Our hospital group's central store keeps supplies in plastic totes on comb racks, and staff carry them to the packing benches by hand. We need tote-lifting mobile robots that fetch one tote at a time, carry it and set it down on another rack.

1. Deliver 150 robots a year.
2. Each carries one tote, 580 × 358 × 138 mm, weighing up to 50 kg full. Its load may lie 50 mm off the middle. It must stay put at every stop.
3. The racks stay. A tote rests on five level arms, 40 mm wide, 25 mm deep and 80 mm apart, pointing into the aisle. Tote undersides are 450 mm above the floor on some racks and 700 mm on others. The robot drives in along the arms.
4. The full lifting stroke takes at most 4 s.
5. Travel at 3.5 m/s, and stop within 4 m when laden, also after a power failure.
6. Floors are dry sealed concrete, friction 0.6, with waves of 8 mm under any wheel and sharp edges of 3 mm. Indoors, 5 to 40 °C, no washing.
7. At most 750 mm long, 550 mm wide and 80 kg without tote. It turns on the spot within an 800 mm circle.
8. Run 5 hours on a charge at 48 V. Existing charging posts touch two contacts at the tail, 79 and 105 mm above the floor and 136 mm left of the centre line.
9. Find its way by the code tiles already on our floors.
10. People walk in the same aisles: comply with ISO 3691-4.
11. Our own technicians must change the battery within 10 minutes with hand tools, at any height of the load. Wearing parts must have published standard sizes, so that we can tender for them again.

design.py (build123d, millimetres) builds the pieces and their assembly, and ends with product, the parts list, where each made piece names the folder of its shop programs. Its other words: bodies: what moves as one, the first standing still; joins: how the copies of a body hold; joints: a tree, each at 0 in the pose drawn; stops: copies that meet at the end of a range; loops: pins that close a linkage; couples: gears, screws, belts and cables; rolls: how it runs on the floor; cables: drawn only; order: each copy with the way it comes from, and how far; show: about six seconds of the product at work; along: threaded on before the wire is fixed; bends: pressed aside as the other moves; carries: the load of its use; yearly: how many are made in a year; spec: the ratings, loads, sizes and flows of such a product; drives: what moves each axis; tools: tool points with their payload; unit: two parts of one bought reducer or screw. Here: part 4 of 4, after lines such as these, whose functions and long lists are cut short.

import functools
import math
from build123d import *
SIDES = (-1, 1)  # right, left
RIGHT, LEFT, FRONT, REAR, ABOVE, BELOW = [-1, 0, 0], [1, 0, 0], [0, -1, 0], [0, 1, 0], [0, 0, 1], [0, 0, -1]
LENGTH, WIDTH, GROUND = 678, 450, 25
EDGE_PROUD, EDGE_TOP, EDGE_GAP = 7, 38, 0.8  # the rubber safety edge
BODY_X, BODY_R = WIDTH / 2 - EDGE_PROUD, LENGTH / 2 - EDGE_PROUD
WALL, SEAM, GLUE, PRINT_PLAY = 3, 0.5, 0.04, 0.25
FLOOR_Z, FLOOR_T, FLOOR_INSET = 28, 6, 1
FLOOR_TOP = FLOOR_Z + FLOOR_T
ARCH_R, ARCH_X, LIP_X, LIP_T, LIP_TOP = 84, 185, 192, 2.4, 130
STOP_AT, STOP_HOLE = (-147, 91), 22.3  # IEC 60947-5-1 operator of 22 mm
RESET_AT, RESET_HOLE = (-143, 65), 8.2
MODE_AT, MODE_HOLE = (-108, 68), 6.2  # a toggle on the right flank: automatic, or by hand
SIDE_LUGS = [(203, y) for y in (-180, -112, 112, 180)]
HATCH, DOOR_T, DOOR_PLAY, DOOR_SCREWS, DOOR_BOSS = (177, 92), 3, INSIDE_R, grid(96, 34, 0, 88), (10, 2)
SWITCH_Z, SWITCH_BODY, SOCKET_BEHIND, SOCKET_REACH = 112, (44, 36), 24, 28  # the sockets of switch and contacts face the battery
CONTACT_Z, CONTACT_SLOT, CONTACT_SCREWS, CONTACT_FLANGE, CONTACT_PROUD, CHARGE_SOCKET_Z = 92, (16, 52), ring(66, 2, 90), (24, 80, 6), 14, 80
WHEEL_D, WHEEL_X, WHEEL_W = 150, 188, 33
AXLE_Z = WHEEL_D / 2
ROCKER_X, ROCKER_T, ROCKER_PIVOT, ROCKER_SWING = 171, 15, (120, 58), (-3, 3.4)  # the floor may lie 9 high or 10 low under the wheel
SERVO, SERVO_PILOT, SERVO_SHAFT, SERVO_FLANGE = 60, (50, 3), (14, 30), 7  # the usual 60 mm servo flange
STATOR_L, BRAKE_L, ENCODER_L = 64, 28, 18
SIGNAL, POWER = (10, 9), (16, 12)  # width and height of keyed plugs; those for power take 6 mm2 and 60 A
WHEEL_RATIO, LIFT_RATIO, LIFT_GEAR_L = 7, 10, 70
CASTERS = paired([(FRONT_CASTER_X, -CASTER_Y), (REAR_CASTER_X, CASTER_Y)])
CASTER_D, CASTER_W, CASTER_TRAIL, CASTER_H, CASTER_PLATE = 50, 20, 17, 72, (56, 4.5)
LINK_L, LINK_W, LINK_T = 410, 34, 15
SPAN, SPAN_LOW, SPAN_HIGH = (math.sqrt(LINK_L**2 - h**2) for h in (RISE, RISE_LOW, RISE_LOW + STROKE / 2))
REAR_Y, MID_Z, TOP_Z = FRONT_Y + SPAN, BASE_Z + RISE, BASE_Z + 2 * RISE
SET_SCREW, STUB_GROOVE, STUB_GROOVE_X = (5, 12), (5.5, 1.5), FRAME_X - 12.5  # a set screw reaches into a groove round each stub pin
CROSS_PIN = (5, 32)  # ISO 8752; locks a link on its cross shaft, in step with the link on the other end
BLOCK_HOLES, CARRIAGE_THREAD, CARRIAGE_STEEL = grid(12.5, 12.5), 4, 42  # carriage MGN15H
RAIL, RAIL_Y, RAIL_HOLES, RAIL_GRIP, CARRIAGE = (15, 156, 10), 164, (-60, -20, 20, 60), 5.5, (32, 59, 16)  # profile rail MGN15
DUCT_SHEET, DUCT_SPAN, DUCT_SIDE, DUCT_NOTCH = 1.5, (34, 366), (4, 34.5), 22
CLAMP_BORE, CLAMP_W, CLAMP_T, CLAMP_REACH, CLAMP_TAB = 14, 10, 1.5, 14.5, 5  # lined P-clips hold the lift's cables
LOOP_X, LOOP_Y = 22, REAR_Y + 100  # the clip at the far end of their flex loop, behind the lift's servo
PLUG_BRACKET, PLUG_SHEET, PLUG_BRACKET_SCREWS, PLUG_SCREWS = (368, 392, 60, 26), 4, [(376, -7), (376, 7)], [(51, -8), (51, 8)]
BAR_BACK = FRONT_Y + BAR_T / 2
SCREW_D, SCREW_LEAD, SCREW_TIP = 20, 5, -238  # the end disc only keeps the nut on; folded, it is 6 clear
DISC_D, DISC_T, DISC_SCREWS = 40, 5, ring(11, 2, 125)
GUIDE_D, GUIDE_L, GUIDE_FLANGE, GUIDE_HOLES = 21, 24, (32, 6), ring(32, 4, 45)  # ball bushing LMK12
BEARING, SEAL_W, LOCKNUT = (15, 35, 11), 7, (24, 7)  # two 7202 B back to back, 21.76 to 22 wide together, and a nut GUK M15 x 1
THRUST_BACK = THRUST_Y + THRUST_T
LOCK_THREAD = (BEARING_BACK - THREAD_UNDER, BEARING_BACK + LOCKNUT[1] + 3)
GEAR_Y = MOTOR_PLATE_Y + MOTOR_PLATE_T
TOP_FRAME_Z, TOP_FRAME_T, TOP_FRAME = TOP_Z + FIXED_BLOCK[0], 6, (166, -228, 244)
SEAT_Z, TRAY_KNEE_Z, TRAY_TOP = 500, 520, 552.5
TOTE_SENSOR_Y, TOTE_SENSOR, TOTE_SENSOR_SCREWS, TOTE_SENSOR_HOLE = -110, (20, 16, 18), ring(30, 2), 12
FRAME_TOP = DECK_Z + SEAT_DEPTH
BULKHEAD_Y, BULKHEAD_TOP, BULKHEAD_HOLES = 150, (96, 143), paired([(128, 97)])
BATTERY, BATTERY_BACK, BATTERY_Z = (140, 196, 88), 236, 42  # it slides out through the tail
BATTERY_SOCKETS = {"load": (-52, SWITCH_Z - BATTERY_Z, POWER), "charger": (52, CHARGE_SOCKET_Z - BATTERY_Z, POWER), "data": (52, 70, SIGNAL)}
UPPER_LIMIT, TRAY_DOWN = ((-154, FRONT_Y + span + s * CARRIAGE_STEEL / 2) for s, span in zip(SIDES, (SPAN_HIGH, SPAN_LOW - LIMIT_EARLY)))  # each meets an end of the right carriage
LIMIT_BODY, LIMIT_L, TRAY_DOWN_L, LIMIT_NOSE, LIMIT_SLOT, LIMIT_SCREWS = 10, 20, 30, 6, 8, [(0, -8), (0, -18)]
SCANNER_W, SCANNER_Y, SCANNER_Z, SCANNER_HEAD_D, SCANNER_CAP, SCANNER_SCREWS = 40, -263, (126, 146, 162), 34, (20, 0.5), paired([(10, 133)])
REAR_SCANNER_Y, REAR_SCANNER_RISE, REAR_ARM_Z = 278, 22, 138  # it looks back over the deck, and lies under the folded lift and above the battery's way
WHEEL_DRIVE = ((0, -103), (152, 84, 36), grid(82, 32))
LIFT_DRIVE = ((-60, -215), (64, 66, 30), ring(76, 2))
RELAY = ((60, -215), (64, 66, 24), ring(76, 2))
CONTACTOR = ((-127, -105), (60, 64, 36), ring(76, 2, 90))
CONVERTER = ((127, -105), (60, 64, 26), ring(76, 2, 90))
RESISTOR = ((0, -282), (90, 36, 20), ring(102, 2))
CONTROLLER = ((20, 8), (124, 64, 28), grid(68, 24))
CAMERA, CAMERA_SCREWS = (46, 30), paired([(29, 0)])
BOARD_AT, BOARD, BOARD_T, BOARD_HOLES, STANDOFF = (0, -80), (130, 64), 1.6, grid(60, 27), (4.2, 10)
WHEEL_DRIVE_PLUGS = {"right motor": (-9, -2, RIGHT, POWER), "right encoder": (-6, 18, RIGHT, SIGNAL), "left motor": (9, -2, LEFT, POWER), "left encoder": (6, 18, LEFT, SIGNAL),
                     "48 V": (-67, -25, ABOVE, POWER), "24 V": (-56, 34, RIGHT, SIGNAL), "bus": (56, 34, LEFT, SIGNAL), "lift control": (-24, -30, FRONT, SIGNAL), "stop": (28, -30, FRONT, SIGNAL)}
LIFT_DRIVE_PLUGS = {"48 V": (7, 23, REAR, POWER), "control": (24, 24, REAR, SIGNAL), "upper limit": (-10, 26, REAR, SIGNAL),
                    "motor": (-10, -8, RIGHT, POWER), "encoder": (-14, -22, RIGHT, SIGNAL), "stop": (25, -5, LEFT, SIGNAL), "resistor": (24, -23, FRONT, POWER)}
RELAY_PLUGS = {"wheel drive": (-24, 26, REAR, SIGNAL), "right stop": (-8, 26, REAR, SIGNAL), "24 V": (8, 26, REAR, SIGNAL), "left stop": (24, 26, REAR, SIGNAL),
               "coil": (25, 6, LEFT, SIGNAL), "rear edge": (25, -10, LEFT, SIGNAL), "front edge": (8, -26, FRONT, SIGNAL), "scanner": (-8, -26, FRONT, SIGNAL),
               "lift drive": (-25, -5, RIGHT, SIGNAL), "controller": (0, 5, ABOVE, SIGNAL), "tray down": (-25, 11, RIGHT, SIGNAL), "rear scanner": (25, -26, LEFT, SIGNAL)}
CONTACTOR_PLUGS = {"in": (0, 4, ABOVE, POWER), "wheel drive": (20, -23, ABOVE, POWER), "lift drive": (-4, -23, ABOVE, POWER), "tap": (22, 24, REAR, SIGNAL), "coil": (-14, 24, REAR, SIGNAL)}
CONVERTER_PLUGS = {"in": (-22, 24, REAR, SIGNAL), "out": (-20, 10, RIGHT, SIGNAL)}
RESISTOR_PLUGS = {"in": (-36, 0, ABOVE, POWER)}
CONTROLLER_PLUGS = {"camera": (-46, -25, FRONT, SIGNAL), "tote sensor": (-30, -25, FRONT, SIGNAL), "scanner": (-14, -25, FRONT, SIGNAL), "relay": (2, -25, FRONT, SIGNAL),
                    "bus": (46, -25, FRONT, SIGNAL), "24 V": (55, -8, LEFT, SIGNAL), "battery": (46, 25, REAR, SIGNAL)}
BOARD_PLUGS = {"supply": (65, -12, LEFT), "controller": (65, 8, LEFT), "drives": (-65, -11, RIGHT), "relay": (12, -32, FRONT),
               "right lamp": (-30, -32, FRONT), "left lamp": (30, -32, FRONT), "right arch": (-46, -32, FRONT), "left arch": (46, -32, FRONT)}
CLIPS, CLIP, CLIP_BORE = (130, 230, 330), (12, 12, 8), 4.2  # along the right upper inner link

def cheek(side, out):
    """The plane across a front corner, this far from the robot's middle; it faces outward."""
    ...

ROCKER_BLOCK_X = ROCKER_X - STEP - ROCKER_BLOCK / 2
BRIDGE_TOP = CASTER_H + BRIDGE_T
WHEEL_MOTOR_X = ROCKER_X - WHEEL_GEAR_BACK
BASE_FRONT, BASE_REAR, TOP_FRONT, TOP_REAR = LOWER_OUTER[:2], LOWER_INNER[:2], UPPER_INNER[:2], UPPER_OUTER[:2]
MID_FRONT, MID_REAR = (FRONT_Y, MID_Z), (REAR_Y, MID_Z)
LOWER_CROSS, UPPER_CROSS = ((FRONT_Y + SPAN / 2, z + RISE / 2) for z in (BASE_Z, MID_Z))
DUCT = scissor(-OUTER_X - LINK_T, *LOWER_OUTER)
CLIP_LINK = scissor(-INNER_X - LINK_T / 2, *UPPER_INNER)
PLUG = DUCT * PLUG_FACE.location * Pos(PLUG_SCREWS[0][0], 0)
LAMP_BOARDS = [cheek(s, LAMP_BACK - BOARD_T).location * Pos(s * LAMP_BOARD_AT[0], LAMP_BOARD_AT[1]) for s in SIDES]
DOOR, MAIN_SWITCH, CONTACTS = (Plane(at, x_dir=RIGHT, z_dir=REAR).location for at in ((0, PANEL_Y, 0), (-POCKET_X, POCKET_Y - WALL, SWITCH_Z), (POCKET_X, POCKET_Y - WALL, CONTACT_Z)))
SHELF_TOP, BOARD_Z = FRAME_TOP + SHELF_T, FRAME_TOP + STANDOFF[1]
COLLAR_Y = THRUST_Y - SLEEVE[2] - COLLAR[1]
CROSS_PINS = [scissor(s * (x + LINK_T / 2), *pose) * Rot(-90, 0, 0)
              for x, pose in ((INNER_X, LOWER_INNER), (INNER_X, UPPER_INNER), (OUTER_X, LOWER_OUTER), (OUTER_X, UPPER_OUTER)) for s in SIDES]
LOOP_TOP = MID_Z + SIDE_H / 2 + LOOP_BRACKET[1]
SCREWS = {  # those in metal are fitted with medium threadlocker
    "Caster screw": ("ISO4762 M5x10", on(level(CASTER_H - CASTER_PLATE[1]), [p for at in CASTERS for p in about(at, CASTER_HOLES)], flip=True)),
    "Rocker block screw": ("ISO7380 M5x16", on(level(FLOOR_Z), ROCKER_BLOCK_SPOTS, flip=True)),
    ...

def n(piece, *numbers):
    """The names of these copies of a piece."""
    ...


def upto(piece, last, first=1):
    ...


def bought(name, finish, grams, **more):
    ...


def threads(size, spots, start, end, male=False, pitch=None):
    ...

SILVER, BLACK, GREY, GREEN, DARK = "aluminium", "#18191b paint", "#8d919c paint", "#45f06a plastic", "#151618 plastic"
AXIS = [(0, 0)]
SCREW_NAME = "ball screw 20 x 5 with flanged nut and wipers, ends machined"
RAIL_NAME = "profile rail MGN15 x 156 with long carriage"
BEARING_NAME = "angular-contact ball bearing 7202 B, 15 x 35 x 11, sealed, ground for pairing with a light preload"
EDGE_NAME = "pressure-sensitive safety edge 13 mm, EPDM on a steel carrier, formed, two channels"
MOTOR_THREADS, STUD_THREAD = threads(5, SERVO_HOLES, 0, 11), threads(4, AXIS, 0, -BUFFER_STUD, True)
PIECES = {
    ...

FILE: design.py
    "Carriage": bought(RAIL_NAME, "steel", 92, threads=threads(3, BLOCK_HOLES, CARRIAGE[2], CARRIAGE[2] - CARRIAGE_THREAD)),
    "Bush": bought("flanged plain bush ISO 3547, 15 x 17 x 12, PTFE-lined bronze", "bronze", 7, material="phosphor bronze"),
    "Stop pad": bought("polyurethane buffer 20 x 25, 95 Shore A, with stud M4 x 6", "#77787a rubber", 13, material="rubber", threads=STUD_THREAD),
    "Crossbar pad": bought("polyurethane buffer 20 x 17, 95 Shore A, with stud M4 x 6", "#77787a rubber", 10, material="rubber", threads=STUD_THREAD),
    "Limit switch": bought("flat inductive switch 24 V, PNP, normally closed, 4 mm range", "#e0b020 plastic", 12),
    "Tray-down switch": bought("flat inductive safety switch 24 V, two monitored outputs (OSSD), PL d, on when damped, 4 mm range", "#e0b020 plastic", 20),
    "Tray plug": bought("keyed M8 plug and flanged socket, 4 poles", DARK, 20),
    "Ball nut": bought(SCREW_NAME, "steel", 350),
    "Ball screw": bought(SCREW_NAME, "steel", 560, threads=threads(4, DISC_SCREWS, -SCREW_TIP, -SCREW_TIP - 9) + threads(15, AXIS, -LOCK_THREAD[0], -LOCK_THREAD[1], True, 1)),
    "Key": bought("parallel key DIN 6885 A 4 x 4 x 14", "steel", 2),
    "Cable clamp": bought("rubber-lined steel P-clip 14 x 10", "black rubber", 6),
    "Cable clip": bought("self-adhesive cable clip for 4 mm", DARK, 1, material="PA6"),
    "Guide bushing": bought("flanged ball bushing LMK12", "steel", 68),
    "Shaft seal": bought("lip seal 20 x 35 x 7 NBR", "black rubber", 7),
    "Bearing outer ring": bought(BEARING_NAME, "steel", 28),
    "Bearing inner ring": bought(BEARING_NAME, "steel", 17),
    "Locknut": bought("self-locking slotted nut GUK M15 x 1", "zinc steel", 12, threads=threads(15, AXIS, 0, LOCKNUT[1], pitch=1)),
    "Coupling": bought("clamp-hub jaw coupling 40 x 50, keyed bores 12 and 14, 21 N m", SILVER, 150),
    "Tote sensor": bought("diffuse optical sensor 24 V, PNP", DARK, 20),
    "Tote": bought("stacking tote 580 x 358 x 138", "#0a9bf5 plastic", 1350, material="PP", prop=True),
    "Battery": bought("lithium iron phosphate pack 48 V 10 Ah, 100 A peak, with protection board, 40 A fuse, thermistor, switched charger input and CAN, in a slide-in case", DARK, 6000),
    "Wheel drive": bought("two-axis servo drive 48 V, 2 x 15 A, 35 A peak, CANopen, safe stop 1, safely limited speed with two-channel select inputs, safe torque off, brake outputs", BLACK, 750),
    "Lift drive": bought("servo drive 48 V, 15 A, 35 A peak, CANopen, two-channel safe torque off with safe brake control, limit inputs, braking chopper", BLACK, 260),
    "Safety relay": bought("programmable two-channel safety relay 24 V with CAN: undelayed outputs for the lift, delayed ones for the wheels, speed select outputs; stop buttons and edges latch, the scanners' inputs clear themselves", "#e0b020 plastic", 180),
    "Contactor": bought("DC contactor unit 48 V 100 A, 24 V coil, with precharge, minus busbar and a live tap fused 5 A", DARK, 380),
    "Braking resistor": bought("braking resistor 2.7 ohm in a finned aluminium case, 1 kJ a stop", SILVER, 150),
    "Converter": bought("DC converter 48 V to 24 V, 120 W", SILVER, 220),
    "Controller": bought("vehicle controller 24 V 15 W with CAN, gyro and wireless", "#2f9c8c paint", 420),
    "Code camera": bought("floor-code camera with ring light, 24 V 3 W", DARK, 130),
    "Scanner": bought("laser scanner 24 V 2 W, 270 degrees, 8 m, with warning and stop fields", DARK, 130),
    "Rod collar": bought("clamp collar 12 x 24 x 11", "blackened steel", 28),
    "Frame grommet": bought("push-in grommet for a hole of 44", "black rubber", 3, material="rubber"),
    "Shelf grommet": bought("grommet strip for 4 mm sheet, cut to 165", "black rubber", 3, material="rubber"),
    "Cable saddle": bought("self-adhesive cable saddle 40 x 15", DARK, 2, material="PA6"),
    "Cross pin": bought("slotted spring pin ISO 8752 {} x {}".format(*CROSS_PIN), "blackened steel", 3, material="spring steel"),
    "Set screw": {"bought": "ISO4026 M{}x{}".format(*SET_SCREW), "finish": "blackened steel"},
    "Dowel": {"bought": "ISO2338 6x12"},
    "Plug nut": {"bought": "ISO10511 M3"},
    "Standoff": {"bought": "STANDOFF M3x10"},
    "Insert": {"bought": "INSERT M4x4"},
    "Arch light": bought("green LED strip in PVC sleeve, 24 V 1.2 W", GREEN, 16, material="PVC"),
    "Stop button": bought("emergency stop button 22 mm, mushroom 30, two break contacts", "#e02020 plastic", 45, threads=threads(22, AXIS, -1, -14, True, 1)),
    "Stop collar": bought("yellow collar for a 22 mm stop button", "#f0b020 plastic", 1),
    "Reset button": bought("push button 8 mm, one make contact, 24 V", "chrome", 6, threads=threads(8, AXIS, 0, -10, True, 0.75)),
    "Main switch": bought("rotary battery switch 22 mm, two poles, 48 V 100 A, with two touch-proof sockets", DARK, 130, threads=threads(22, AXIS, 10, 0, True, 1)),
    "Panel nut": bought("panel nut M22 x 1", DARK, 3, threads=threads(22, AXIS, 0, 5, pitch=1)),

    "Reset nut": bought("panel nut M8 x 0.75", "chrome", 1, threads=threads(8, AXIS, 0, 2, pitch=0.75)),
    "Mode switch": bought("miniature toggle switch 6 mm, two poles, 24 V", "chrome", 5, threads=threads(6, AXIS, 5, -WALL, True, 0.75)),
    "Mode nut": bought("panel nut M6 x 0.75", "chrome", 0.4, threads=threads(6, AXIS, 0, 2, pitch=0.75)),
    "Charge contacts": bought("charging contact block, two copper poles, 60 V 30 A, with a touch-proof socket", DARK, 90, threads=threads(4, CONTACT_SCREWS, 0, -CONTACT_FLANGE[2])),
    "Safety edge": bought(EDGE_NAME, "#2a2c33 rubber", 90, material="rubber EPDM"),
    "Edge carrier": bought(EDGE_NAME, "zinc steel", 120),
    **{name: {"bought": size, "finish": "blackened steel" if name == "Wheel cover screw" else "steel"} for name, (size, places) in SCREWS.items()},
}


def pair(piece, k):
    """The k-th pair, right and left, of a piece's copies."""
    return n(piece, 2 * k - 1, 2 * k)


def batch(piece, size, k):
    """The k-th set of this many copies."""
    return upto(piece, size * k, size * (k - 1) + 1)


def capped(*numbers):
    return n("Cap", *numbers) + [name for k in numbers for name in pair("Cap screw", k)]


def servo_case(k):
    return n("Servo stator", k) + n("Servo brake", k) + n("Servo encoder", k)


HANDS = {"right": 1, "left": 2}
LIFT_SERVO_CASE = ["Lift servo stator-1", "Lift servo brake-1", "Lift servo encoder-1"]
BODIES = {
    "chassis": ["Floor plate-1"],
    **{f"{hand} rocker": n("Rocker", k) + n("Rocker shaft", k) + capped(8 + k) + n("Wheel gearbox case", k) + batch("Wheel gearbox screw", 4, k) + servo_case(k) + batch("Servo screw", 4, k)
       + n("Caster arm", k) + n("Caster plate", 2 * k) + batch("Caster screw", 4, 2 * k) for hand, k in HANDS.items()},
    **{f"{hand} wheel": n("Wheel gearbox output", k) + n("Wheel hub", k) + n("Tread", k) + n("Wheel cover", k) + batch("Wheel bolt", 6, k) + batch("Wheel cover screw", 8, k) for hand, k in HANDS.items()},
    **{f"{hand} rotor": n("Servo rotor", k) + n("Wheel gearbox sun", k) for hand, k in HANDS.items()},
    **{f"caster {k} fork": n("Caster fork", k) for k in range(1, 5)},
    **{f"caster {k} wheel": n("Caster wheel", k) for k in range(1, 5)},
    "lower outer": pair("Lower outer link", 1) + pair("Bush", 3) + pair("Bush", 4) + upto("Brace screw", 4) + pair("Cable cover screw", 1) + pair("Cable clamp", 1) + pair("Clamp screw", 1) + pair("Plug bracket screw", 1)
                   + pair("Plug screw", 1) + pair("Plug nut", 1) + pair("Cross pin", 3) + ["Outer shaft-1", "Brace-1", "Cable cover-1", "Duct angle-1", "Plug bracket-1", "Tray plug-1"],
    "lower inner": pair("Inner link", 1) + ["Inner shaft-1"] + pair("Bush", 1) + pair("Centre pin", 1) + capped(5, 6) + pair("Cross pin", 1),
    "upper inner": pair("Inner link", 2) + ["Inner shaft-2"] + pair("Bush", 2) + pair("Centre pin", 2) + capped(7, 8) + pair("Cross pin", 2) + upto("Cable clip", len(CLIPS)),
    "upper outer": pair("Upper outer link", 1) + ["Outer shaft-2"] + pair("Bush", 5) + pair("Bush", 6) + pair("Cross pin", 4),
    "base slider": pair("Slide block", 1) + pair("Carriage", 1) + pair("Bush", 9) + batch("Slide block screw", 8, 1),
    "top slider": pair("Slide block", 2) + pair("Carriage", 2) + pair("Bush", 10) + batch("Slide block screw", 8, 2),
    "crossbar": ["Crossbar-1", "Ball nut-1"] + pair("Guide bushing", 1) + pair("Stub pin", 1) + pair("Set screw", 1) + pair("Crossbar pad", 1) + capped(1, 2) + upto("Ball nut screw", 6) + upto("Bushing screw", 8),
    "carrier": ["Thrust plate-1", "Motor plate-1", "Bearing housing-1", "Bearing retainer-1", "Shaft seal-1", "Lift gearbox case-1", "Loop bracket-1", "Cable clamp-3", "Clamp screw-3"] + pair("Carrier side", 1) + pair("Carrier pin", 1) + capped(3, 4)
               + pair("Guide rod", 1) + pair("Rod collar", 1) + pair("Rod screw", 1) + pair("Bearing outer ring", 1) + LIFT_SERVO_CASE + batch("Servo screw", 4, 3)
               + pair("Loop bracket screw", 1) + pair("Stop sleeve", 1) + pair("Stop pad", 1) + upto("Dowel", 8, 5) + upto("Carrier screw", 8) + upto("Housing screw", 4) + upto("Lift gearbox screw", 4),
    "lift screw": ["Ball screw-1", "Key-1", "End disc-1", "Locknut-1", "Coupling-1", "Lift gearbox output-1"] + pair("Bearing inner ring", 1) + pair("Disc screw", 1),
    "lift rotor": ["Lift servo rotor-1", "Lift gearbox sun-1"],
    "tray": ["Top frame-1", "Tray-1", "Rib channel-1", "Horn channel-1", "Tote sensor-1", "Cable clip-4", "Tote-1"] + pair("Top block", 1) + pair("Bush", 8) + pair("Rail", 2) + batch("Rail screw", 8, 2)
            + batch("Fixed block screw", 8, 2) + upto("Rib screw", 4) + upto("Horn screw", 4) + pair("Tote sensor screw", 1),
}

BUSH_SEATS = [pair("Inner link", 1), pair("Inner link", 2), *[pair("Lower outer link", 1)] * 2, *[pair("Upper outer link", 1)] * 2,
              pair("Base block", 1), pair("Top block", 1), pair("Slide block", 1), pair("Slide block", 2), *[pair("Rocker block", 1)] * 2]
INSERT_PANELS = [panel for panel in ("Nose-1", "Tail-1", "Right side cover-1", "Left side cover-1") for lug_spot in SIDE_LUGS] + ["Tail-1"] * len(DOOR_SCREWS)
SHAFT_LINKS = zip(upto("Inner link", 4) + pair("Lower outer link", 1) + pair("Upper outer link", 1), n("Inner shaft", 1, 1, 2, 2) + n("Outer shaft", 1, 1, 2, 2))
JOINS = [
    # the chassis is MIG welded in a fixture, with stitched fillets
    *[[part, "Floor plate-1", "weld"] for part in ("Caster bridge-1", "Bulkhead-1", "Right frame-1", "Left frame-1")],
    *[[tie, frame, "weld"] for tie in ("Caster bridge-1", "Bulkhead-1") for frame in ("Right frame-1", "Left frame-1")], ["Rear scanner arm-1", "Bulkhead-1", "weld"],
    *[[f"Bush-{k}", holder, "press"] for k, holder in enumerate(sum(BUSH_SEATS, []), 1)],  # bushes, dowels, cross pins, grommets and the seal are drawn without their oversize
    *[[f"Centre pin-{k}", f"Inner link-{k}", "press"] for k in range(1, 5)],
    *[[f"Cross pin-{k}", holder, "press"] for k, holders in enumerate(SHAFT_LINKS, 1) for holder in holders],
    *[join for k in (1, 2) for join in (
        [f"Stub pin-{k}", "Crossbar-1", "press"], [f"Carrier pin-{k}", f"Carrier side-{k}", "press"], [f"Rocker shaft-{k}", f"Rocker-{k}", "press"],
        [f"Tread-{k}", f"Wheel hub-{k}", "overmould"], [f"Servo rotor-{k}", f"Wheel gearbox sun-{k}", "clamp"],
        [f"Rod collar-{k}", f"Guide rod-{k}", "clamp"], [f"Intake-{k}", "Nose-1", "glue"],
        [f"Caster arm-{k}", f"Rocker-{k}", "weld"], [f"Dowel-{2 * k + 3}", "Thrust plate-1", "press"], [f"Dowel-{2 * k + 4}", "Motor plate-1", "press"],
        [f"Shelf grommet-{k}", "Shelf-1", "press"], [f"Frame grommet-{k + 2}", "Bulkhead-1", "press"])],
    *[join for hand, k in HANDS.items() for join in (
        [f"{hand.title()} lamp bezel-1", "Nose-1", "glue"], [f"{hand.title()} lens-1", f"{hand.title()} lamp bezel-1", "glue"], [f"Arch light-{k}", f"{hand.title()} side cover-1", "glue"],
        [f"Frame grommet-{k}", f"{hand.title()} frame-1", "press"], *[[saddle, f"{hand.title()} frame-1", "glue"] for saddle in pair("Cable saddle", k)])],
    *[[f"Insert-{k}", panel, "press"] for k, panel in enumerate(INSERT_PANELS, 1)],  # knurled, and melted in with a hot tip
    *[[clip, "Inner link-3", "glue"] for clip in upto("Cable clip", len(CLIPS))], ["Cable clip-4", "Top frame-1", "glue"], ["Duct angle-1", "Lower outer link-1", "glue"],
    *[[dowel, "Floor plate-1", "press"] for dowel in upto("Dowel", 4)],
    *[[standoff, "Shelf-1", "press"] for standoff in upto("Standoff", 4)],  # self-clinching
    ["Lift servo rotor-1", "Lift gearbox sun-1", "clamp"], ["Coupling-1", "Ball screw-1", "clamp"], ["Coupling-1", "Lift gearbox output-1", "clamp"],
    ["Shaft seal-1", "Bearing housing-1", "press"], ["Tote-1", "Rib channel-1", "rests"], ["Tote-1", "Horn channel-1", "rests"],
]

LIFT_LOW, LIFT_TOP, LIFT_HIGH = SPAN - SPAN_LOW, SPAN - SPAN_HIGH, COLLAR_Y - BAR_BACK - GUIDE_FLANGE[1]  # folded, at full stroke, on the upper stop


def pivot(name, base, moves, at, x=0, **more):
    """A hinge across the robot."""
    return {"name": name, "type": "hinge", "on": base, "moves": moves, "at": [x, *at], "axis": LEFT, **more}


JOINTS = [
    *[joint for (hand, k), s in zip(HANDS.items(), SIDES) for joint in (
        pivot(f"{hand} rocker", "chassis", f"{hand} rocker", ROCKER_PIVOT, s * ROCKER_BLOCK_X, range=list(ROCKER_SWING)),  # the floor sets it: the wheel drops as the caster rises
        pivot(f"{hand} wheel", f"{hand} rocker", f"{hand} wheel", (0, AXLE_Z), s * WHEEL_X),
        pivot(f"{hand} rotor", f"{hand} rocker", f"{hand} rotor", (0, AXLE_Z), s * WHEEL_MOTOR_X))],
    *[joint for k, ((x, y), holder) in enumerate(zip(CASTERS, ("chassis", "right rocker", "chassis", "left rocker")), 1) for joint in (
        {"name": f"caster {k} swivel", "type": "hinge", "on": holder, "moves": f"caster {k} fork", "at": [x, y, CASTER_H - 10], "axis": ABOVE},
        pivot(f"caster {k} wheel", f"caster {k} fork", f"caster {k} wheel", (y + CASTER_TRAIL, CASTER_D / 2), x))],
    pivot("base pivot", "chassis", "lower outer", BASE_FRONT),
    pivot("lower cross", "lower outer", "lower inner", LOWER_CROSS),
    {"name": "base slide", "type": "slide", "on": "chassis", "moves": "base slider", "at": [0, *BASE_REAR], "axis": FRONT, "range": [LIFT_LOW, LIFT_HIGH]},
    pivot("carrier pivot", "lower outer", "carrier", MID_REAR),
    {"name": "lift", "type": "slide", "on": "carrier", "moves": "crossbar", "at": [0, *MID_FRONT], "axis": REAR, "range": [LIFT_LOW, LIFT_HIGH]},
    pivot("rear middle pivot", "carrier", "upper inner", MID_REAR),
    pivot("front middle pivot", "crossbar", "upper outer", MID_FRONT),
    pivot("tray pivot", "upper inner", "tray", TOP_FRONT),
    {"name": "top slide", "type": "slide", "on": "tray", "moves": "top slider", "at": [0, *TOP_REAR], "axis": FRONT, "range": [LIFT_LOW, LIFT_HIGH]},
    {"name": "lift screw", "type": "hinge", "on": "carrier", "moves": "lift screw", "at": [0, THRUST_BACK, MID_Z], "axis": REAR},
    {"name": "lift rotor", "type": "hinge", "on": "carrier", "moves": "lift rotor", "at": [0, GEAR_Y + LIFT_GEAR_L, MID_Z], "axis": REAR},
]


def put(names, way, travel):
    return {"put": [names] if isinstance(names, str) else names, "from": list(way), "travel": travel}


def start(names):
    return {"put": [names] if isinstance(names, str) else names}


def group(name, *steps):
    return {"group": name, "steps": list(steps)}


def drive_in(names, sunk=0):
    """Screws of one kind that point the same way; their heads may lie this far down a counterbore."""
    piece, number = names[0].rsplit("-", 1)
    size, places = SCREWS[piece]
    way = Plane(places[int(number) - 1]).z_dir
    return put(names, [round(v, 4) for v in way], float(size.split("x")[1]) + sunk + 2)


def all_in(piece):
    return drive_in(upto(piece, len(SCREWS[piece][1])))


def lock_links(*numbers):
    return [put(f"Cross pin-{k}", [round(v, 4) for v in Plane(CROSS_PINS[k - 1]).z_dir], LINK_W + 2) for k in numbers]


def caster(k):
    return [put([f"Caster {part}-{k}" for part in ("plate", "fork", "wheel")], BELOW, 75), drive_in(batch("Caster screw", 4, k))]


def lifted_on(names, way, travel):
    """A panel comes in over the safety edge, and drops behind it."""
    return {"put": [names], "path": [[0, 0, EDGE_TOP - FLOOR_TOP + 1], [travel * v for v in way]]}


def close_pivots(way, *numbers):
    return [put(n("Cap", *numbers), way, 8), drive_in(capped(*numbers)[len(numbers):])]


def rail(k, way, free, covered):
    """The carriage is pushed along to reach the two screws under it."""
    return [put(n("Rail", k) + n("Carriage", k), way, 25), drive_in(n("Rail screw", *(4 * k - 4 + j for j in free)), 5),
            {**drive_in(n("Rail screw", *(4 * k - 4 + j for j in covered)), 5), "aside": pushed(k)}]


def pushed(*carriages):
    return {name: [0, -70, 0] for name in n("Carriage", *carriages)}


def servo(k):
    return servo_case(k) + n("Servo rotor", k)


def bushed(name, holder, bush, way, *more):
    return group(name, start(holder), *(put(f"Bush-{k}", way, 16) for k in bush), *more)


def wheel_unit(hand, k, out, inward):
    return [
        bushed(f"{hand} rocker block", f"Rocker block-{k}", [20 + k], inward, put(f"Bush-{22 + k}", out, 16)),
        put(f"@{hand} rocker block", out, 50), put(pair("Dowel", k), BELOW, 15), drive_in(batch("Rocker block screw", 4, k)), put(pair("Rocker buffer", k), ABOVE, 8),
        group(f"{hand} drive unit", start(f"Rocker-{k}"), put(f"Caster arm-{k}", ABOVE, 10), put(f"Rocker shaft-{k}", out, 62),
              put([f"Wheel gearbox {part}-{k}" for part in ("case", "sun", "output")], inward, 45), drive_in(batch("Wheel gearbox screw", 4, k)),
              put(servo(k), inward, 35), drive_in(batch("Servo screw", 4, k))),
        put(f"@{hand} drive unit", out, 190),
        {"put": n("Cap", 8 + k), "path": [[35 * inward[0], 0, 0], [0, 0, 110]]}, {"put": pair("Cap screw", 8 + k), "path": [[35 * inward[0], 0, 0], [0, 0, 110]]},
        *caster(2 * k),
        group(f"{hand} wheel", start(f"Wheel hub-{k}"), {"put": [f"Tread-{k}"], "in_place": "poured"}),  # formed on the hub, in its mould
        put(f"@{hand} wheel", out, 40), drive_in(batch("Wheel bolt", 6, k)), put(f"Wheel cover-{k}", out, 8), drive_in(batch("Wheel cover screw", 8, k)),
    ]


def link_groups(hand, k, inward):
    """One side's links and blocks, with their bushes and pins."""
    return [
        bushed(f"{hand} lower inner link", f"Inner link-{k}", [k], inward, put(f"Centre pin-{k}", inward, 36)),
        bushed(f"{hand} upper inner link", f"Inner link-{k + 2}", [k + 2], inward, put(f"Centre pin-{k + 2}", inward, 36)),
        bushed(f"{hand} lower outer link", f"Lower outer link-{k}", [k + 4, k + 6], inward),
        bushed(f"{hand} upper outer link", f"Upper outer link-{k}", [k + 8, k + 10], inward),
        bushed(f"{hand} base block", f"Base block-{k}", [k + 12], inward), bushed(f"{hand} top block", f"Top block-{k}", [k + 14], inward),
        bushed(f"{hand} base slide block", f"Slide block-{k}", [k + 16], inward), bushed(f"{hand} top slide block", f"Slide block-{k + 2}", [k + 18], inward),
    ]


def hang(hand, way, *names):
    return [put(f"@{hand} {name}", way, 40) for name in names]


INNER_LINKS, OUTER_LINKS = ("lower inner link", "upper inner link"), ("lower outer link", "upper outer link")
BLOCKS = ("base slide block", "top block", "base block", "top slide block")


def side_panel(hand, k, out, inward, *more):
    return [group(f"{hand} flank", start(f"{hand.title()} side cover-1"), put(batch("Insert", 4, 2 + k), BELOW, 8), put(f"Arch light-{k}", out, 36),
                  put(f"Stop collar-{k}", out, 5), put(f"Stop button-{k}", out, 45), put(f"Panel nut-{k}", inward, 38), put(f"Reset button-{k}", out, 24), put(f"Reset nut-{k}", inward, 20), *more),
            lifted_on(f"@{hand} flank", out, 80), drive_in(batch("Shell screw", 4, 2 + k)),
            {"put": pair("Tongue screw", k), "path": [[0, 0, 45], [100 * out[0], 0, 0]]}]


def headlight(hand, k, side):
    behind = [round(-v, 4) for v in cheek(side, 0).z_dir]
    return [put(f"Intake-{k}", behind, 10), put(f"{hand.title()} lamp bezel-1", REAR, 40), put(f"{hand.title()} lens-1", FRONT, 20),
            put(f"Lamp board-{k}", behind, 10), drive_in(pair("Lamp screw", k))]


ORDER = [
    start("Floor plate-1"), put("Caster bridge-1", ABOVE, 50), put("Bulkhead-1", ABOVE, 20), put("Right frame-1", RIGHT, 70), put("Left frame-1", LEFT, 70), put("Rear scanner arm-1", REAR, 10),
    put("Frame grommet-1", RIGHT, 8), put("Frame grommet-2", LEFT, 8), put(pair("Frame grommet", 2), FRONT, 8), put(upto("Cable saddle", 4), BELOW, 5),
    *caster(1), *caster(3), *wheel_unit("right", 1, RIGHT, LEFT), *wheel_unit("left", 2, LEFT, RIGHT),
    *[step for k in (1, 2) for step in rail(k, ABOVE, (1, 2), (3, 4))],
    put(["Limit switch-1", "Tray-down switch-1"], ABOVE, 15), all_in("Limit switch screw"), put("Service prop-1", ABOVE, 20), all_in("Prop screw"),
    put(pair("Battery runner", 1), REAR, 180), all_in("Runner screw"),
    *[{"put": [unit], "path": [[-55 * s, 0, 0], [0, 0, 100]]} for unit, s in zip(("Contactor-1", "Converter-1"), SIDES)],
    put(["Lift drive-1", "Safety relay-1", "Braking resistor-1"], ABOVE, 100), drive_in(upto("Unit screw", 4) + upto("Unit screw", 14, 9)),
    group("scanner", start("Scanner arm-1"), put("Scanner-1", FRONT, 10), drive_in(pair("Scanner screw", 1))), put("@scanner", ABOVE, 100), all_in("Arm screw"),
    put("Scanner-2", REAR, 10), drive_in(pair("Scanner screw", 2), SCANNER_W - 8),
    put("Wheel drive-1", ABOVE, 100), drive_in(upto("Unit screw", 8, 5)),
    group("shelf", start("Shelf-1"), put(upto("Standoff", 4), BELOW, 12), put(pair("Shelf grommet", 1), ABOVE, 8), put("Code camera-1", BELOW, 10), all_in("Camera screw"),
          put("Controller-1", ABOVE, 10), all_in("Controller screw"), put("Distribution board-1", ABOVE, 10), all_in("Board screw")),
    put("@shelf", ABOVE, 60), all_in("Shelf screw"),
    group("crossbar", start("Crossbar-1"), put("Stub pin-1", RIGHT, 25), put("Stub pin-2", LEFT, 25), put(pair("Set screw", 1), REAR, 16), put(pair("Crossbar pad", 1), BELOW, 8),
          put(pair("Guide bushing", 1), REAR, 28), all_in("Bushing screw"),
          put(["Ball nut-1", "Ball screw-1"], REAR, 65), all_in("Ball nut screw"), put("End disc-1", FRONT, 8), all_in("Disc screw")),
    group("lift motor", start("Motor plate-1"), put([f"Lift gearbox {part}-1" for part in ("case", "sun", "output")], REAR, 35), all_in("Lift gearbox screw"),
          put(LIFT_SERVO_CASE + ["Lift servo rotor-1"], REAR, 35), drive_in(batch("Servo screw", 4, 3))),
    *[group(f"{hand} carrier side", start(f"Carrier side-{k}"), put(f"Carrier pin-{k}", inward, 58), put(f"Stop pad-{k}", BELOW, 8)) for (hand, k), inward in zip(HANDS.items(), (LEFT, RIGHT))],
    *link_groups("right", 1, LEFT), *link_groups("left", 2, RIGHT),
    # The lift is built on its side in a jig, which holds the carrier and has a nest for each shaft's end. Once closed it stands by its brake, and goes on as a whole.
    group("lift", start("Thrust plate-1"), put("Bearing housing-1", REAR, 45), put("Shaft seal-1", FRONT, 12), put(pair("Guide rod", 1), FRONT, 25), all_in("Rod screw"),
          put(pair("Stop sleeve", 1), FRONT, 190), put(pair("Rod collar", 1), FRONT, 140), put("@crossbar", FRONT, 90),
          *[put(n("Bearing outer ring", k) + n("Bearing inner ring", k), REAR, 62) for k in (1, 2)], put("Locknut-1", REAR, 40),
          put("Bearing retainer-1", REAR, 40), all_in("Housing screw"), put("Key-1", ABOVE, 40), put("Coupling-1", REAR, 25), put("@lift motor", REAR, 25),
          put(pair("Dowel", 3), RIGHT, 10), put("@right carrier side", RIGHT, 12), drive_in(batch("Carrier screw", 4, 1)),
          put(pair("Dowel", 4), LEFT, 10), put("@left carrier side", LEFT, 12), drive_in(batch("Carrier screw", 4, 2)),
          *hang("right", RIGHT, *INNER_LINKS, *OUTER_LINKS), *close_pivots(RIGHT, 1, 3, 5, 7),
          put(pair("Inner shaft", 1) + pair("Outer shaft", 1), LEFT, 290), *lock_links(1, 3, 5, 7), put("Brace-1", LEFT, 10), drive_in(pair("Brace screw", 1)),
          *hang("left", LEFT, *INNER_LINKS, *OUTER_LINKS), *lock_links(2, 4, 6, 8), drive_in(pair("Brace screw", 2)), *close_pivots(LEFT, 2, 4, 6, 8),
          *hang("right", RIGHT, *BLOCKS), *hang("left", LEFT, *BLOCKS)),
    put("@lift", ABOVE, 30), drive_in(batch("Fixed block screw", 8, 1), 25), drive_in(batch("Slide block screw", 8, 1), 22), put("Loop bracket-1", ABOVE, 10), all_in("Loop bracket screw"),
    group("top frame", start("Top frame-1"), put("Tote sensor-1", BELOW, 5), all_in("Tote sensor screw"), put("Cable clip-4", BELOW, 5),
          *[step for k in (3, 4) for step in rail(k, BELOW, (3, 4), (1, 2))]),
    put("@top frame", ABOVE, 30), drive_in(batch("Fixed block screw", 8, 2), 25), drive_in(batch("Slide block screw", 8, 2), 22),
    group("tray plug", start("Plug bracket-1"), put("Tray plug-1", [round(v, 4) for v in Plane(PLUG).z_dir], 10), all_in("Plug screw"),
          put(pair("Plug nut", 1), [round(-v, 4) for v in Plane(PLUG).z_dir], 8)),
    put("Duct angle-1", RIGHT, 20), put("Cable cover-1", RIGHT, 20), all_in("Cable cover screw"),
    put(pair("Cable clamp", 1), [round(v, 4) for v in Plane(DUCT).y_dir], 15), drive_in(pair("Clamp screw", 1)),
    put("Cable clamp-3", ABOVE, 10), drive_in(["Clamp screw-3"]), put("@tray plug", RIGHT, 10), all_in("Plug bracket screw"),
    put(upto("Cable clip", len(CLIPS)), [round(v, 4) for v in Plane(CLIP_LINK).y_dir], 5),
    put("Tray-1", ABOVE, 20), put("Rib channel-1", ABOVE, 120), all_in("Rib screw"), put("Horn channel-1", ABOVE, 70), all_in("Horn screw"),
    *[put(n("Safety edge", k) + n("Edge carrier", k), way, 270) for k, way in ((1, FRONT), (2, REAR))], all_in("Edge screw"),
    *side_panel("right", 1, RIGHT, LEFT, put("Mode switch-1", LEFT, 20), put("Mode nut-1", RIGHT, 16)), *side_panel("left", 2, LEFT, RIGHT),
    group("nose", start("Nose-1"), put(batch("Insert", 4, 1), BELOW, 8), put("Grille-1", FRONT, 15), all_in("Grille screw"), *headlight("right", 1, -1), *headlight("left", 2, 1)),
    lifted_on("@nose", FRONT, 140), drive_in(batch("Shell screw", 4, 1)),
    group("tail", start("Tail-1"), put(batch("Insert", 4, 2), BELOW, 8), put(batch("Insert", 4, 5), REAR, 8),
          put("Main switch-1", FRONT, 20), put("Panel nut-3", REAR, 25), put("Charge contacts-1", FRONT, 16), all_in("Contact screw")),
    lifted_on("@tail", REAR, 140), drive_in(batch("Shell screw", 4, 2)),
    put("Battery-1", REAR, 300), all_in("Battery screw"),  # last of all, so that it comes out first, at any height of the lift
    put("Battery door-1", REAR, 30), all_in("Door screw"), put("Tote-1", ABOVE, 60),  # the battery's three leads are plugged in through the open hatch
]


# ---- harness
SAME, GOAL = None, ...  # in a route: the coordinate of the point before, or of the route's last point
BEND = 3.3  # bend radius in cable diameters
LANE_Z = FRAME_TOP - 12.5  # the lanes under the frames' flanges


def route(*points):
    filled = []
    for point in points:
        filled.append(Vector(*(tuple(filled[-1])[k] if v is SAME else tuple(points[-1])[k] if v is GOAL else v for k, v in enumerate(point))))
    return filled


def along(link, *points):
    """Points of a link: along it, above its middle, and across the robot from its origin."""
    return [(link * Pos(*point)).position for point in points]


def cable(d, *runs, colour="black"):
    """Each run is tied to one body and has round corners, of its own radius if it names one; between two runs the cable hangs free."""
    through = []
    for body, points, *wide in runs if isinstance(runs[0], tuple) else [("chassis", runs[0])]:
        ways = [(b - a).normalized() for a, b in zip(points, points[1:])]
        stations = [(points[0], ways[0])]
        for corner, before, after in zip(points[1:], ways, ways[1:]):
            reach = max([BEND * d, *wide]) * math.tan(math.radians(before.get_angle(after)) / 2)
            stations += [(corner - before * reach, before), (corner + after * reach, after)]
        stations.append((points[-1], ways[-1]))
        through += [[body, [round(v, 2) for v in at], [round(v, 4) for v in way]] for at, way in stations]
    return {"d": d, "finish": f"{colour} rubber", "through": through}


def leads(d, points, across_way):
    """Plus and minus as single cores, side by side; they start apart along this way, and keep together round the corners."""
    ways = [(b - a).normalized() for a, b in zip(points, points[1:])]
    apart = (Vector(across_way) - ways[0] * ways[0].dot(Vector(across_way))).normalized() * (d / 2 + 0.1)
    offsets = [apart]
    for before, after in zip(ways, ways[1:] + ways[-1:]):
        shift = apart.dot(after) / (1 + before.dot(after))
        offsets.append(apart - before * shift)
        apart -= (before + after) * shift
    return [cable(d, [point + offset * side for point, offset in zip(points, offsets)], colour=colour) for side, colour in zip(SIDES, ("red", "black"))]


def ports(unit, base, plugs):
    """Where the cables leave a unit's plugs."""
    lid = Vector(*unit[0], base + unit[1][2])
    return {name: lid + Vector(x, y, high / 2) + Vector(way) * ((high if way == ABOVE else wide) / 2) for name, (x, y, way, (wide, high)) in plugs.items()}


WHEEL_PORT, LIFT_PORT, RELAY_PORT = ports(WHEEL_DRIVE, FLOOR_TOP, WHEEL_DRIVE_PLUGS), ports(LIFT_DRIVE, BRIDGE_TOP, LIFT_DRIVE_PLUGS), ports(RELAY, BRIDGE_TOP, RELAY_PLUGS)
CONTACTOR_PORT, CONVERTER_PORT, RESISTOR_PORT = ports(CONTACTOR, FLOOR_TOP, CONTACTOR_PLUGS), ports(CONVERTER, FLOOR_TOP, CONVERTER_PLUGS), ports(RESISTOR, FLOOR_TOP, RESISTOR_PLUGS)
CONTROLLER_PORT = ports(CONTROLLER, SHELF_TOP, CONTROLLER_PLUGS)
BOARD_PORT = {name: Vector(*BOARD_AT, BOARD_Z + BOARD_T + 3.5) + Vector(x, y, 0) for name, (x, y, way) in BOARD_PLUGS.items()}
BATTERY_PORT = {name: Vector(x, BATTERY_BACK + high, BATTERY_Z + z) for name, (x, z, (wide, high)) in BATTERY_SOCKETS.items()}
SWITCH_IN, SWITCH_OUT = along(MAIN_SWITCH, (-SOCKET_REACH, 0, -SOCKET_BEHIND), (0, 0, -SWITCH_BODY[1] - POWER[1]))
CHARGE_PORT = (CONTACTS * Pos(SOCKET_REACH, CHARGE_SOCKET_Z - CONTACT_Z, -SOCKET_BEHIND)).position
SLACK_X, SLACK_Y = 88, 296  # the battery's leads lie in a loop behind it
SERVO_PLUGS = {"motor": (STATOR_L + BRAKE_L / 2, POWER), "encoder": (STATOR_L + BRAKE_L + ENCODER_L / 2, SIGNAL)}  # behind the flange
STOP_BACK, RESET_BACK = BODY_X - 37, BODY_X - 20
CORE_D, SERVO_CABLES = 5, {"motor": 9, "encoder": 5}  # a 48 V core has 6 mm2; a motor's cable has 3 x 1.5 mm2, and 2 x 0.5 for the brake
FLEX_FROM, FLEX_R, FLEX_WAY = 396, 90, [(-92, LOOP_Y - 36, 3), (-62, LOOP_Y, 0)]  # the flex loop: 250 of free cable from the duct's clip to the bracket's, bent no tighter than 8 diameters over the stroke
BOW_LEGS = (32, 9)  # at rest, a wheel's cables run straight this far from the servo and from the drive
DUCT_WAYS = {"motor": (23, 6.5), "encoder": (30, 6.5), "sensor": (28, 2.2)}  # above the link's middle, and in from its outer face


def wheel_cable(hand, side, part):
    """Forward from the servo and in a free quarter bow to the middle of the drive's lid; the bow gives the bogie its swing."""
    behind, (wide, high) = SERVO_PLUGS[part]
    plug, end = Vector(side * (WHEEL_MOTOR_X - behind), -10, AXLE_Z + (SERVO + high) / 2), WHEEL_PORT[f"{hand} {part}"]
    return cable(SERVO_CABLES[part], (f"{hand} rocker", [plug, plug + Vector(FRONT) * BOW_LEGS[0]]), ("chassis", [end + Vector(LEFT) * (side * BOW_LEGS[1]), end]),
                 colour="orange" if part == "motor" else "green")


def through_duct(part, start, end):
    """Along the duct of the right lower link, as far as this; the cable enters from one point and leaves toward the others."""
    return along(DUCT, start, (DUCT_SPAN[0] + 4, *DUCT_WAYS[part]), (end[0], *DUCT_WAYS[part]), *end[1:])


def lift_cable(part, rise, start, turn):
    """Up from the drive, round the base pivot, through clips and duct, in one wide loop behind the rear middle joint to the bracket's clip, and back to the servo."""
    behind, (wide, high) = SERVO_PLUGS[part]
    plug, held = Vector(10, GEAR_Y + LIFT_GEAR_L + behind, MID_Z + (SERVO + high) / 2), LOOP_TOP + DUCT_WAYS[part][0] - LINK_W / 2 + 1
    return cable(SERVO_CABLES[part], ("chassis", route(LIFT_PORT[part], *rise)), ("lower outer", through_duct(part, start, [FLEX_FROM])),
                 ("carrier", route(*((x, y, held + above) for x, y, above in FLEX_WAY), (LOOP_X - CLAMP_W / 2, SAME, SAME)), FLEX_R),
                 ("carrier", route((LOOP_X + CLAMP_W / 2, LOOP_Y, held), (turn, SAME, SAME), (SAME, GOAL, GOAL), plug)))


def battery_leads(name, side, socket):
    """Long enough to be unplugged through the hatch and laid aside, clear of the battery's way out."""
    return leads(CORE_D, route(BATTERY_PORT[name], (SAME, SLACK_Y, SAME), (side * SLACK_X, SAME, SAME), (SAME, GOAL, SAME), socket), ABOVE)


def switch_lead(at, length, lane, *onward):
    """From a switch beside the right rail, forward along the frame's flange."""
    x, y = at[0], at[1] + LIMIT_NOSE - length
    return cable(3, route((x, y, FRAME_TOP + LIMIT_BODY / 2), (SAME, y - 10, SAME), (lane, y - 30, FRAME_TOP + LIMIT_BODY), *onward))


def flank_cables(hand, s):
    lamp = (LAMP_BOARDS[s > 0] * Pos(0, 0, -6)).position
    return [cable(3, route((s * RESET_BACK, *RESET_AT), (s * 158, SAME, 68), (SAME, GOAL, GOAL), (s * STOP_BACK, STOP_AT[0], STOP_AT[1] - 3)), colour="yellow"),
            cable(3, route((s * STOP_BACK, STOP_AT[0], STOP_AT[1] + 3), (s * 150, SAME, SAME), (s * 110, -155, GOAL), (GOAL, SAME, SAME), RELAY_PORT[f"{hand} stop"]), colour="yellow"),
            *leads(2, route(lamp, lamp - cheek(s, 0).z_dir * 40, (s * 90, -170, 130), (GOAL, -150, 134), (SAME, -126, GOAL), BOARD_PORT[f"{hand} lamp"]), ABOVE),
            *leads(2, route((s * (ARCH_X + 2), -77, 104), (s * 176, SAME, SAME), (SAME, -138, 98), (s * 150, SAME, SAME), (s * 140, -150, 121), (s * 100, SAME, SAME),
                            (GOAL, -136, 128), (SAME, SAME, GOAL), BOARD_PORT[f"{hand} arch"]), ABOVE)]


PLUG_U, PLUG_W, CLIP_V = PLUG_BRACKET[1] + 7, -PLUG_SCREWS[0][0], (LINK_W + CLIP[2]) / 2
EDGE_LEAD_Z = FLOOR_Z + 2.5

# Rails. 48 V, 30 A rated: battery (40 A fuse) - main switch - contactor, which precharges first - wheel drive (2 x 15 A) and lift drive (15 A), each by its own pair.
#   The charge contacts (30 A) go to the battery's charger input, which is dead until it sees the charger. All these cores have 6 mm2, good for 50 A. What a full battery
#   can't take back, the lift drive's chopper burns in the braking resistor. The battery tells the controller its charge and temperature over CAN.
#   Its leads have keyed, touch-proof plugs at both ends; main switch and contacts sit in the tail, beside the hatch.
#   24 V, 5 A: converter, fed by 2 x 0.75 mm2 from the contactor's live tap (5 A fuse) - distribution board, with a fuse for each branch: controller and its sensors,
#   logic and brake outputs of the drives, safety relay with contactor coil, scanners and tray-down switch, lamps and buzzer.
# Wheel motors with their brakes: wheel drive, orange cables; wheel encoders: wheel drive, green cables.
# Lift motor with its brake, and lift encoder: lift drive, by two drag-chain cables through the duct on the right lower link. Upper limit switch: lift drive.
# Tote sensor: controller input, through the duct, the tray plug and the clips on the right upper link. Camera, front scanner's data, the safety relay's state: controller.
# Stop and reset buttons, mode switch (in the right button's cable), both safety edges, the field outputs of both scanners and the tray-down switch: safety relay.
#   At any stop its undelayed outputs take the torque off the lift drive and open the lift's brake circuit, on two channels: the lift stands in about 0.1 s, within 5 mm of its nut.
#   The wheel drive brakes on a ramp of 1.8 m/s2, or 1.5 with the tray raised; then the delayed outputs take its torque off, and the wheel brakes close. When a scanner's field is clear again the robot
#   goes on by itself; a button or an edge also drops the contactor, after that delay, and needs a reset.
# The relay selects the wheel drive's safely limited speed, on two channels. Full speed needs both outputs of the tray-down switch on, and the mode switch at automatic; else it is 0.3 m/s,
#   and with the tray raised the ramps of normal travel are 0.6 m/s2. The relay checks at every stroke that the switch opens, and repeats it to the lift drive as its lower limit.
#   Reversing is 0.3 m/s, behind the rear scanner's stop field of 150 mm and with the buzzer on. While a field is muted to dock it is 0.1 m/s, from which an edge stops in 5.3 of its 6.2 mm.
# Headlamps, arch lights and buzzer: transistors on the distribution board, switched by the controller.
CABLES = [
    # 48 V
    *battery_leads("load", -1, SWITCH_IN), *battery_leads("charger", 1, CHARGE_PORT),
    *leads(CORE_D, route(SWITCH_OUT, (SAME, 220, SAME), (GOAL, 180, 108), (SAME, BULKHEAD_Y - 2, SAME), (SAME, 126, LANE_Z), (SAME, GOAL, SAME), CONTACTOR_PORT["in"]), ABOVE),
    *leads(CORE_D, route(CONTACTOR_PORT["wheel drive"], (SAME, SAME, 102), (GOAL, SAME, SAME), WHEEL_PORT["48 V"]), REAR),
    *leads(CORE_D, route(CONTACTOR_PORT["lift drive"], (SAME, SAME, GOAL), (GOAL, -160, SAME), LIFT_PORT["48 V"]), (0.4, 1, 0)),
    *leads(CORE_D, route(RESISTOR_PORT["in"], (SAME, SAME, GOAL), LIFT_PORT["resistor"]), LEFT),
    cable(6, route(CONTACTOR_PORT["tap"], (SAME, -50, SAME), (GOAL, SAME, GOAL), CONVERTER_PORT["in"]), colour="red"),
    # motors, brakes and encoders
    *[wheel_cable(hand, s, part) for hand, s in zip(HANDS, SIDES) for part in SERVO_CABLES],
    lift_cable("motor", [(-110, SAME, SAME), (-108, -224, 147)], (18, 25, 14), 64),
    lift_cable("encoder", [(-105, SAME, SAME), (-111, -230, 128)], (10, 32, 7), 45),
    # 24 V and signals
    cable(5, route(CONVERTER_PORT["out"], (83, SAME, SAME), (SAME, GOAL, GOAL), BOARD_PORT["supply"]), colour="red"),

    cable(5, route(BOARD_PORT["controller"], (99, SAME, SAME), (SAME, -30, GOAL), (SAME, GOAL, SAME), CONTROLLER_PORT["24 V"]), colour="white"),
    cable(4, route(BOARD_PORT["drives"], (-92, SAME, SAME), (SAME, SAME, 120), (SAME, GOAL, GOAL), WHEEL_PORT["24 V"]), colour="red"),
    cable(4, route(BOARD_PORT["relay"], (SAME, -140, SAME), (40, -150, 122), (GOAL, -166, GOAL), RELAY_PORT["24 V"]), colour="red"),
    cable(4, route(CONTROLLER_PORT["bus"], (SAME, -50, SAME), (92, -105, SAME), (SAME, SAME, 120), (SAME, GOAL, GOAL), WHEEL_PORT["bus"]), colour="blue"),
    cable(4, route(WHEEL_PORT["lift control"], (SAME, -150, SAME), (GOAL, -172, GOAL), LIFT_PORT["control"]), colour="blue"),
    cable(4, route(BATTERY_PORT["data"], (SAME, 284, SAME), (100, SAME, SAME), (124, 240, 108), (SAME, BULKHEAD_Y - 2, SAME), (SAME, 128, LANE_Z), (SAME, 84, SAME), (90, SAME, SAME), (SAME, 66, 146),
                   (GOAL, 56, GOAL), CONTROLLER_PORT["battery"]), colour="blue"),
    cable(4, route(CONTROLLER_PORT["relay"], (SAME, -100, SAME), (GOAL, -160, 143), (SAME, GOAL, SAME), RELAY_PORT["controller"]), colour="blue"),
    cable(4, route((0, -CAMERA[0] / 2, 122), (SAME, -62, SAME), (-82, SAME, SAME), (SAME, SAME, GOAL), (GOAL, SAME, SAME), CONTROLLER_PORT["camera"]), colour="blue"),
    cable(4, route((-8, SCANNER_Y, SCANNER_Z[0]), (SAME, SAME, 108), (-24, -200, 122), (SAME, -150, 140), (GOAL, -100, GOAL), CONTROLLER_PORT["scanner"]), colour="blue"),
    switch_lead(UPPER_LIMIT, LIMIT_L, -150, (SAME, -128, SAME), (-104, SAME, SAME), (GOAL, -150, 126), (SAME, -172, GOAL), LIFT_PORT["upper limit"]),
    cable(4, ("chassis", route(CONTROLLER_PORT["tote sensor"], (SAME, -76, SAME), (-94, -116, 154), (SAME, -160, 140), (SAME, -232, SAME), (-106, -233, 154))),
          ("lower outer", through_duct("sensor", (20, 30, -2), (377, (380, 43, -28), (PLUG_U, 34, PLUG_W), (PLUG_U, 20, PLUG_W))))),
    cable(4, ("lower outer", along(DUCT, (PLUG_U, -20, PLUG_W), (PLUG_U, -36, PLUG_W), (LINK_L + 4, -35, -37))),
          ("carrier", route((-114, REAR_Y + 46, MID_Z - 4), (-65, REAR_Y + 63, MID_Z + 22), (-86, REAR_Y + 8, MID_Z + 29)), 32),  # a loop of its own, inside the servo's
          ("upper inner", along(CLIP_LINK, (CLIPS[-1] + 15, CLIP_V, 0), (CLIPS[0] - 18, CLIP_V, 0), (CLIPS[0] - 41, CLIP_V + 1, 6))),
          ("tray", route((-65, -160, TOP_Z + 5), (-45, SAME, TOP_Z + 4), (GOAL, SAME, GOAL), (0, TOTE_SENSOR_Y - TOTE_SENSOR[1] / 2, TOP_FRAME_Z - CLIP[2] / 2)))),
    # stop circuit and lamps
    cable(4, route((8, SCANNER_Y, SCANNER_Z[0]), (SAME, SAME, GOAL), (GOAL, SAME, SAME), RELAY_PORT["scanner"]), colour="yellow"),
    cable(4, route((8, REAR_SCANNER_Y, SCANNER_Z[0] + REAR_SCANNER_RISE), (SAME, SAME, 134.5), (96, SAME, SAME), (142, 250, 112), (SAME, 200, 104), (SAME, BULKHEAD_Y - 2, SAME), (SAME, 128, LANE_Z),
                   (SAME, -110, SAME), (134, -170, 112), (SAME, GOAL, GOAL), RELAY_PORT["rear scanner"]), colour="yellow"),
    switch_lead(TRAY_DOWN, TRAY_DOWN_L, -164, (SAME, -136, SAME), (-104, SAME, SAME), (-76, -152, 136), (-10, GOAL, 132), (10, SAME, GOAL), RELAY_PORT["tray down"]),
    cable(3, route((13 - BODY_X, *MODE_AT), (-190, SAME, SAME), (SAME, SAME, GOAL), (-190, STOP_AT[0] + 11, STOP_AT[1])), colour="yellow"),
    cable(3, route((0, -BODY_R, EDGE_LEAD_Z), (SAME, -315, SAME), (SAME, SAME, 62), (GOAL, -280, GOAL), RELAY_PORT["front edge"]), colour="yellow"),
    cable(3, route((0, BODY_R, EDGE_LEAD_Z), (SAME, 300, SAME), (SAME, 286, 37), (SAME, 272, SAME), (108, 280, SAME), (SAME, SAME, 97), (SAME, 245, SAME), (136, 200, 104), (SAME, BULKHEAD_Y - 2, SAME), (SAME, 128, LANE_Z),
                   (SAME, -110, SAME), (128, -170, 112), (SAME, GOAL, GOAL), RELAY_PORT["rear edge"]), colour="yellow"),
    cable(3, route(RELAY_PORT["coil"], (118, SAME, SAME), (SAME, -150, 112), (SAME, -42, 84), (GOAL, SAME, SAME), (SAME, -60, GOAL), CONTACTOR_PORT["coil"]), colour="yellow"),
    cable(3, route(RELAY_PORT["wheel drive"], (SAME, -172, SAME), (GOAL, -150, GOAL), WHEEL_PORT["stop"]), colour="yellow"),
    cable(3, route(RELAY_PORT["lift drive"], (15, SAME, SAME), (-15, SAME, GOAL), LIFT_PORT["stop"]), colour="yellow"),
    *[lead for hand, s in zip(HANDS, SIDES) for lead in flank_cables(hand, s)],
]

SERVO_TORQUE, SERVO_PEAK, SERVO_RPM, GEAR_YIELD, SCREW_YIELD = 1.27, 3.8, 3600, 0.95, 0.9
LIFT_GAIN = LIFT_RATIO * GEAR_YIELD * SCREW_YIELD * 2 * math.pi * 1000 / SCREW_LEAD  # N at the nut for each N m of the motor
LIFT_LIMIT = 15000  # N; the drive limits its current for the sake of screw and bearings
PAYLOAD = 50

product = {
    "name": "Tote-lifting mobile robot",
    "yearly": 150,
    "pieces": PIECES,
    "bodies": BODIES,
    "joins": JOINS,
    "joints": JOINTS,
    "loops": [{"between": list(bodies), "at": [0, *at], "axis": LEFT} for bodies, at in (
        (("lower inner", "base slider"), BASE_REAR), (("lower inner", "crossbar"), MID_FRONT), (("upper outer", "upper inner"), UPPER_CROSS), (("upper outer", "top slider"), TOP_REAR))],
    "couples": [
        *[{"follows": f"{hand} rotor", "drive": f"{hand} wheel", "ratio": WHEEL_RATIO, "between": [f"Wheel gearbox sun-{k}", f"Wheel gearbox output-{k}"], "unit": True} for hand, k in HANDS.items()],
        {"follows": "lift screw", "drive": "lift", "ratio": -360 / SCREW_LEAD, "between": ["Ball screw-1", "Ball nut-1"], "unit": True},
        {"follows": "lift rotor", "drive": "lift screw", "ratio": LIFT_RATIO, "between": ["Lift gearbox sun-1", "Lift gearbox output-1"], "unit": True},
    ],
    "stops": [{"joint": f"{hand} rocker", "at": at, "between": [f"Rocker-{k}", pad]} for hand, k in HANDS.items() for at, pad in zip(ROCKER_SWING[::-1], pair("Rocker buffer", k))]
             + [{"joint": "lift", "at": LIFT_LOW, "between": ["Crossbar pad-1", "Outer shaft-1"]}, {"joint": "lift", "at": LIFT_HIGH, "between": ["Guide bushing-1", "Rod collar-1"]}],
    "bends": [[pad, shaft] for piece, shaft in (("Stop pad", "Inner shaft-1"), ("Crossbar pad", "Outer shaft-1")) for pad in pair(piece, 1)]
             + [[pair("Rocker buffer", k)[1], f"Rocker-{k}"] for k in HANDS.values()],
    "drives": [
        *[{"joint": f"{hand} wheel", "by": [f"Servo stator-{k}", f"Servo rotor-{k}"], "rated": round(SERVO_TORQUE * WHEEL_RATIO * GEAR_YIELD, 1),
           "peak": round(SERVO_PEAK * WHEEL_RATIO * GEAR_YIELD, 1), "speed": round(SERVO_RPM * 6 / WHEEL_RATIO), "brake": True} for hand, k in HANDS.items()],
        {"joint": "lift", "by": ["Lift servo stator-1", "Lift servo rotor-1"], "rated": round(SERVO_TORQUE * LIFT_GAIN), "peak": LIFT_LIMIT,
         "speed": SERVO_RPM / 60 / LIFT_RATIO * SCREW_LEAD, "brake": True},
    ],
    "tools": [{"on": "Rib channel-1", "at": [0, 0, SEAT_Z], "payload_kg": PAYLOAD}],
    "rolls": {"along": FRONT, "wheels": [[f"{hand} wheel", f"Tread-{k}"] for hand, k in HANDS.items()] + [[f"caster {k} wheel", f"Caster wheel-{k}"] for k in range(1, 5)]},
    "carries": [{"on": ["Rib channel-1", "Horn channel-1"], "newtons": round(PAYLOAD * 9.81)}],
    "cables": CABLES,
    "order": ORDER,
    "show": [
        {"light": True, "move": {"lift": LIFT_LOW, "roll": 250}, "seconds": 0.9},
        {"move": {"lift": LIFT_TOP}, "seconds": 3},
        {"move": {"roll": 400}, "seconds": 0.7},
        {"move": {"lift": 0, "roll": 0}, "seconds": 2.5},
    ],
    "spec": {"grams": 70000, "size": [None, LENGTH, None], "volts": 48, "run_hours": 5,
             "work": [{"drive": "lift", "by": "motor", "out": "base slide", "travel": round(LIFT_HIGH - LIFT_LOW), "rated": round(SERVO_TORQUE * LIFT_GAIN)}]},
}
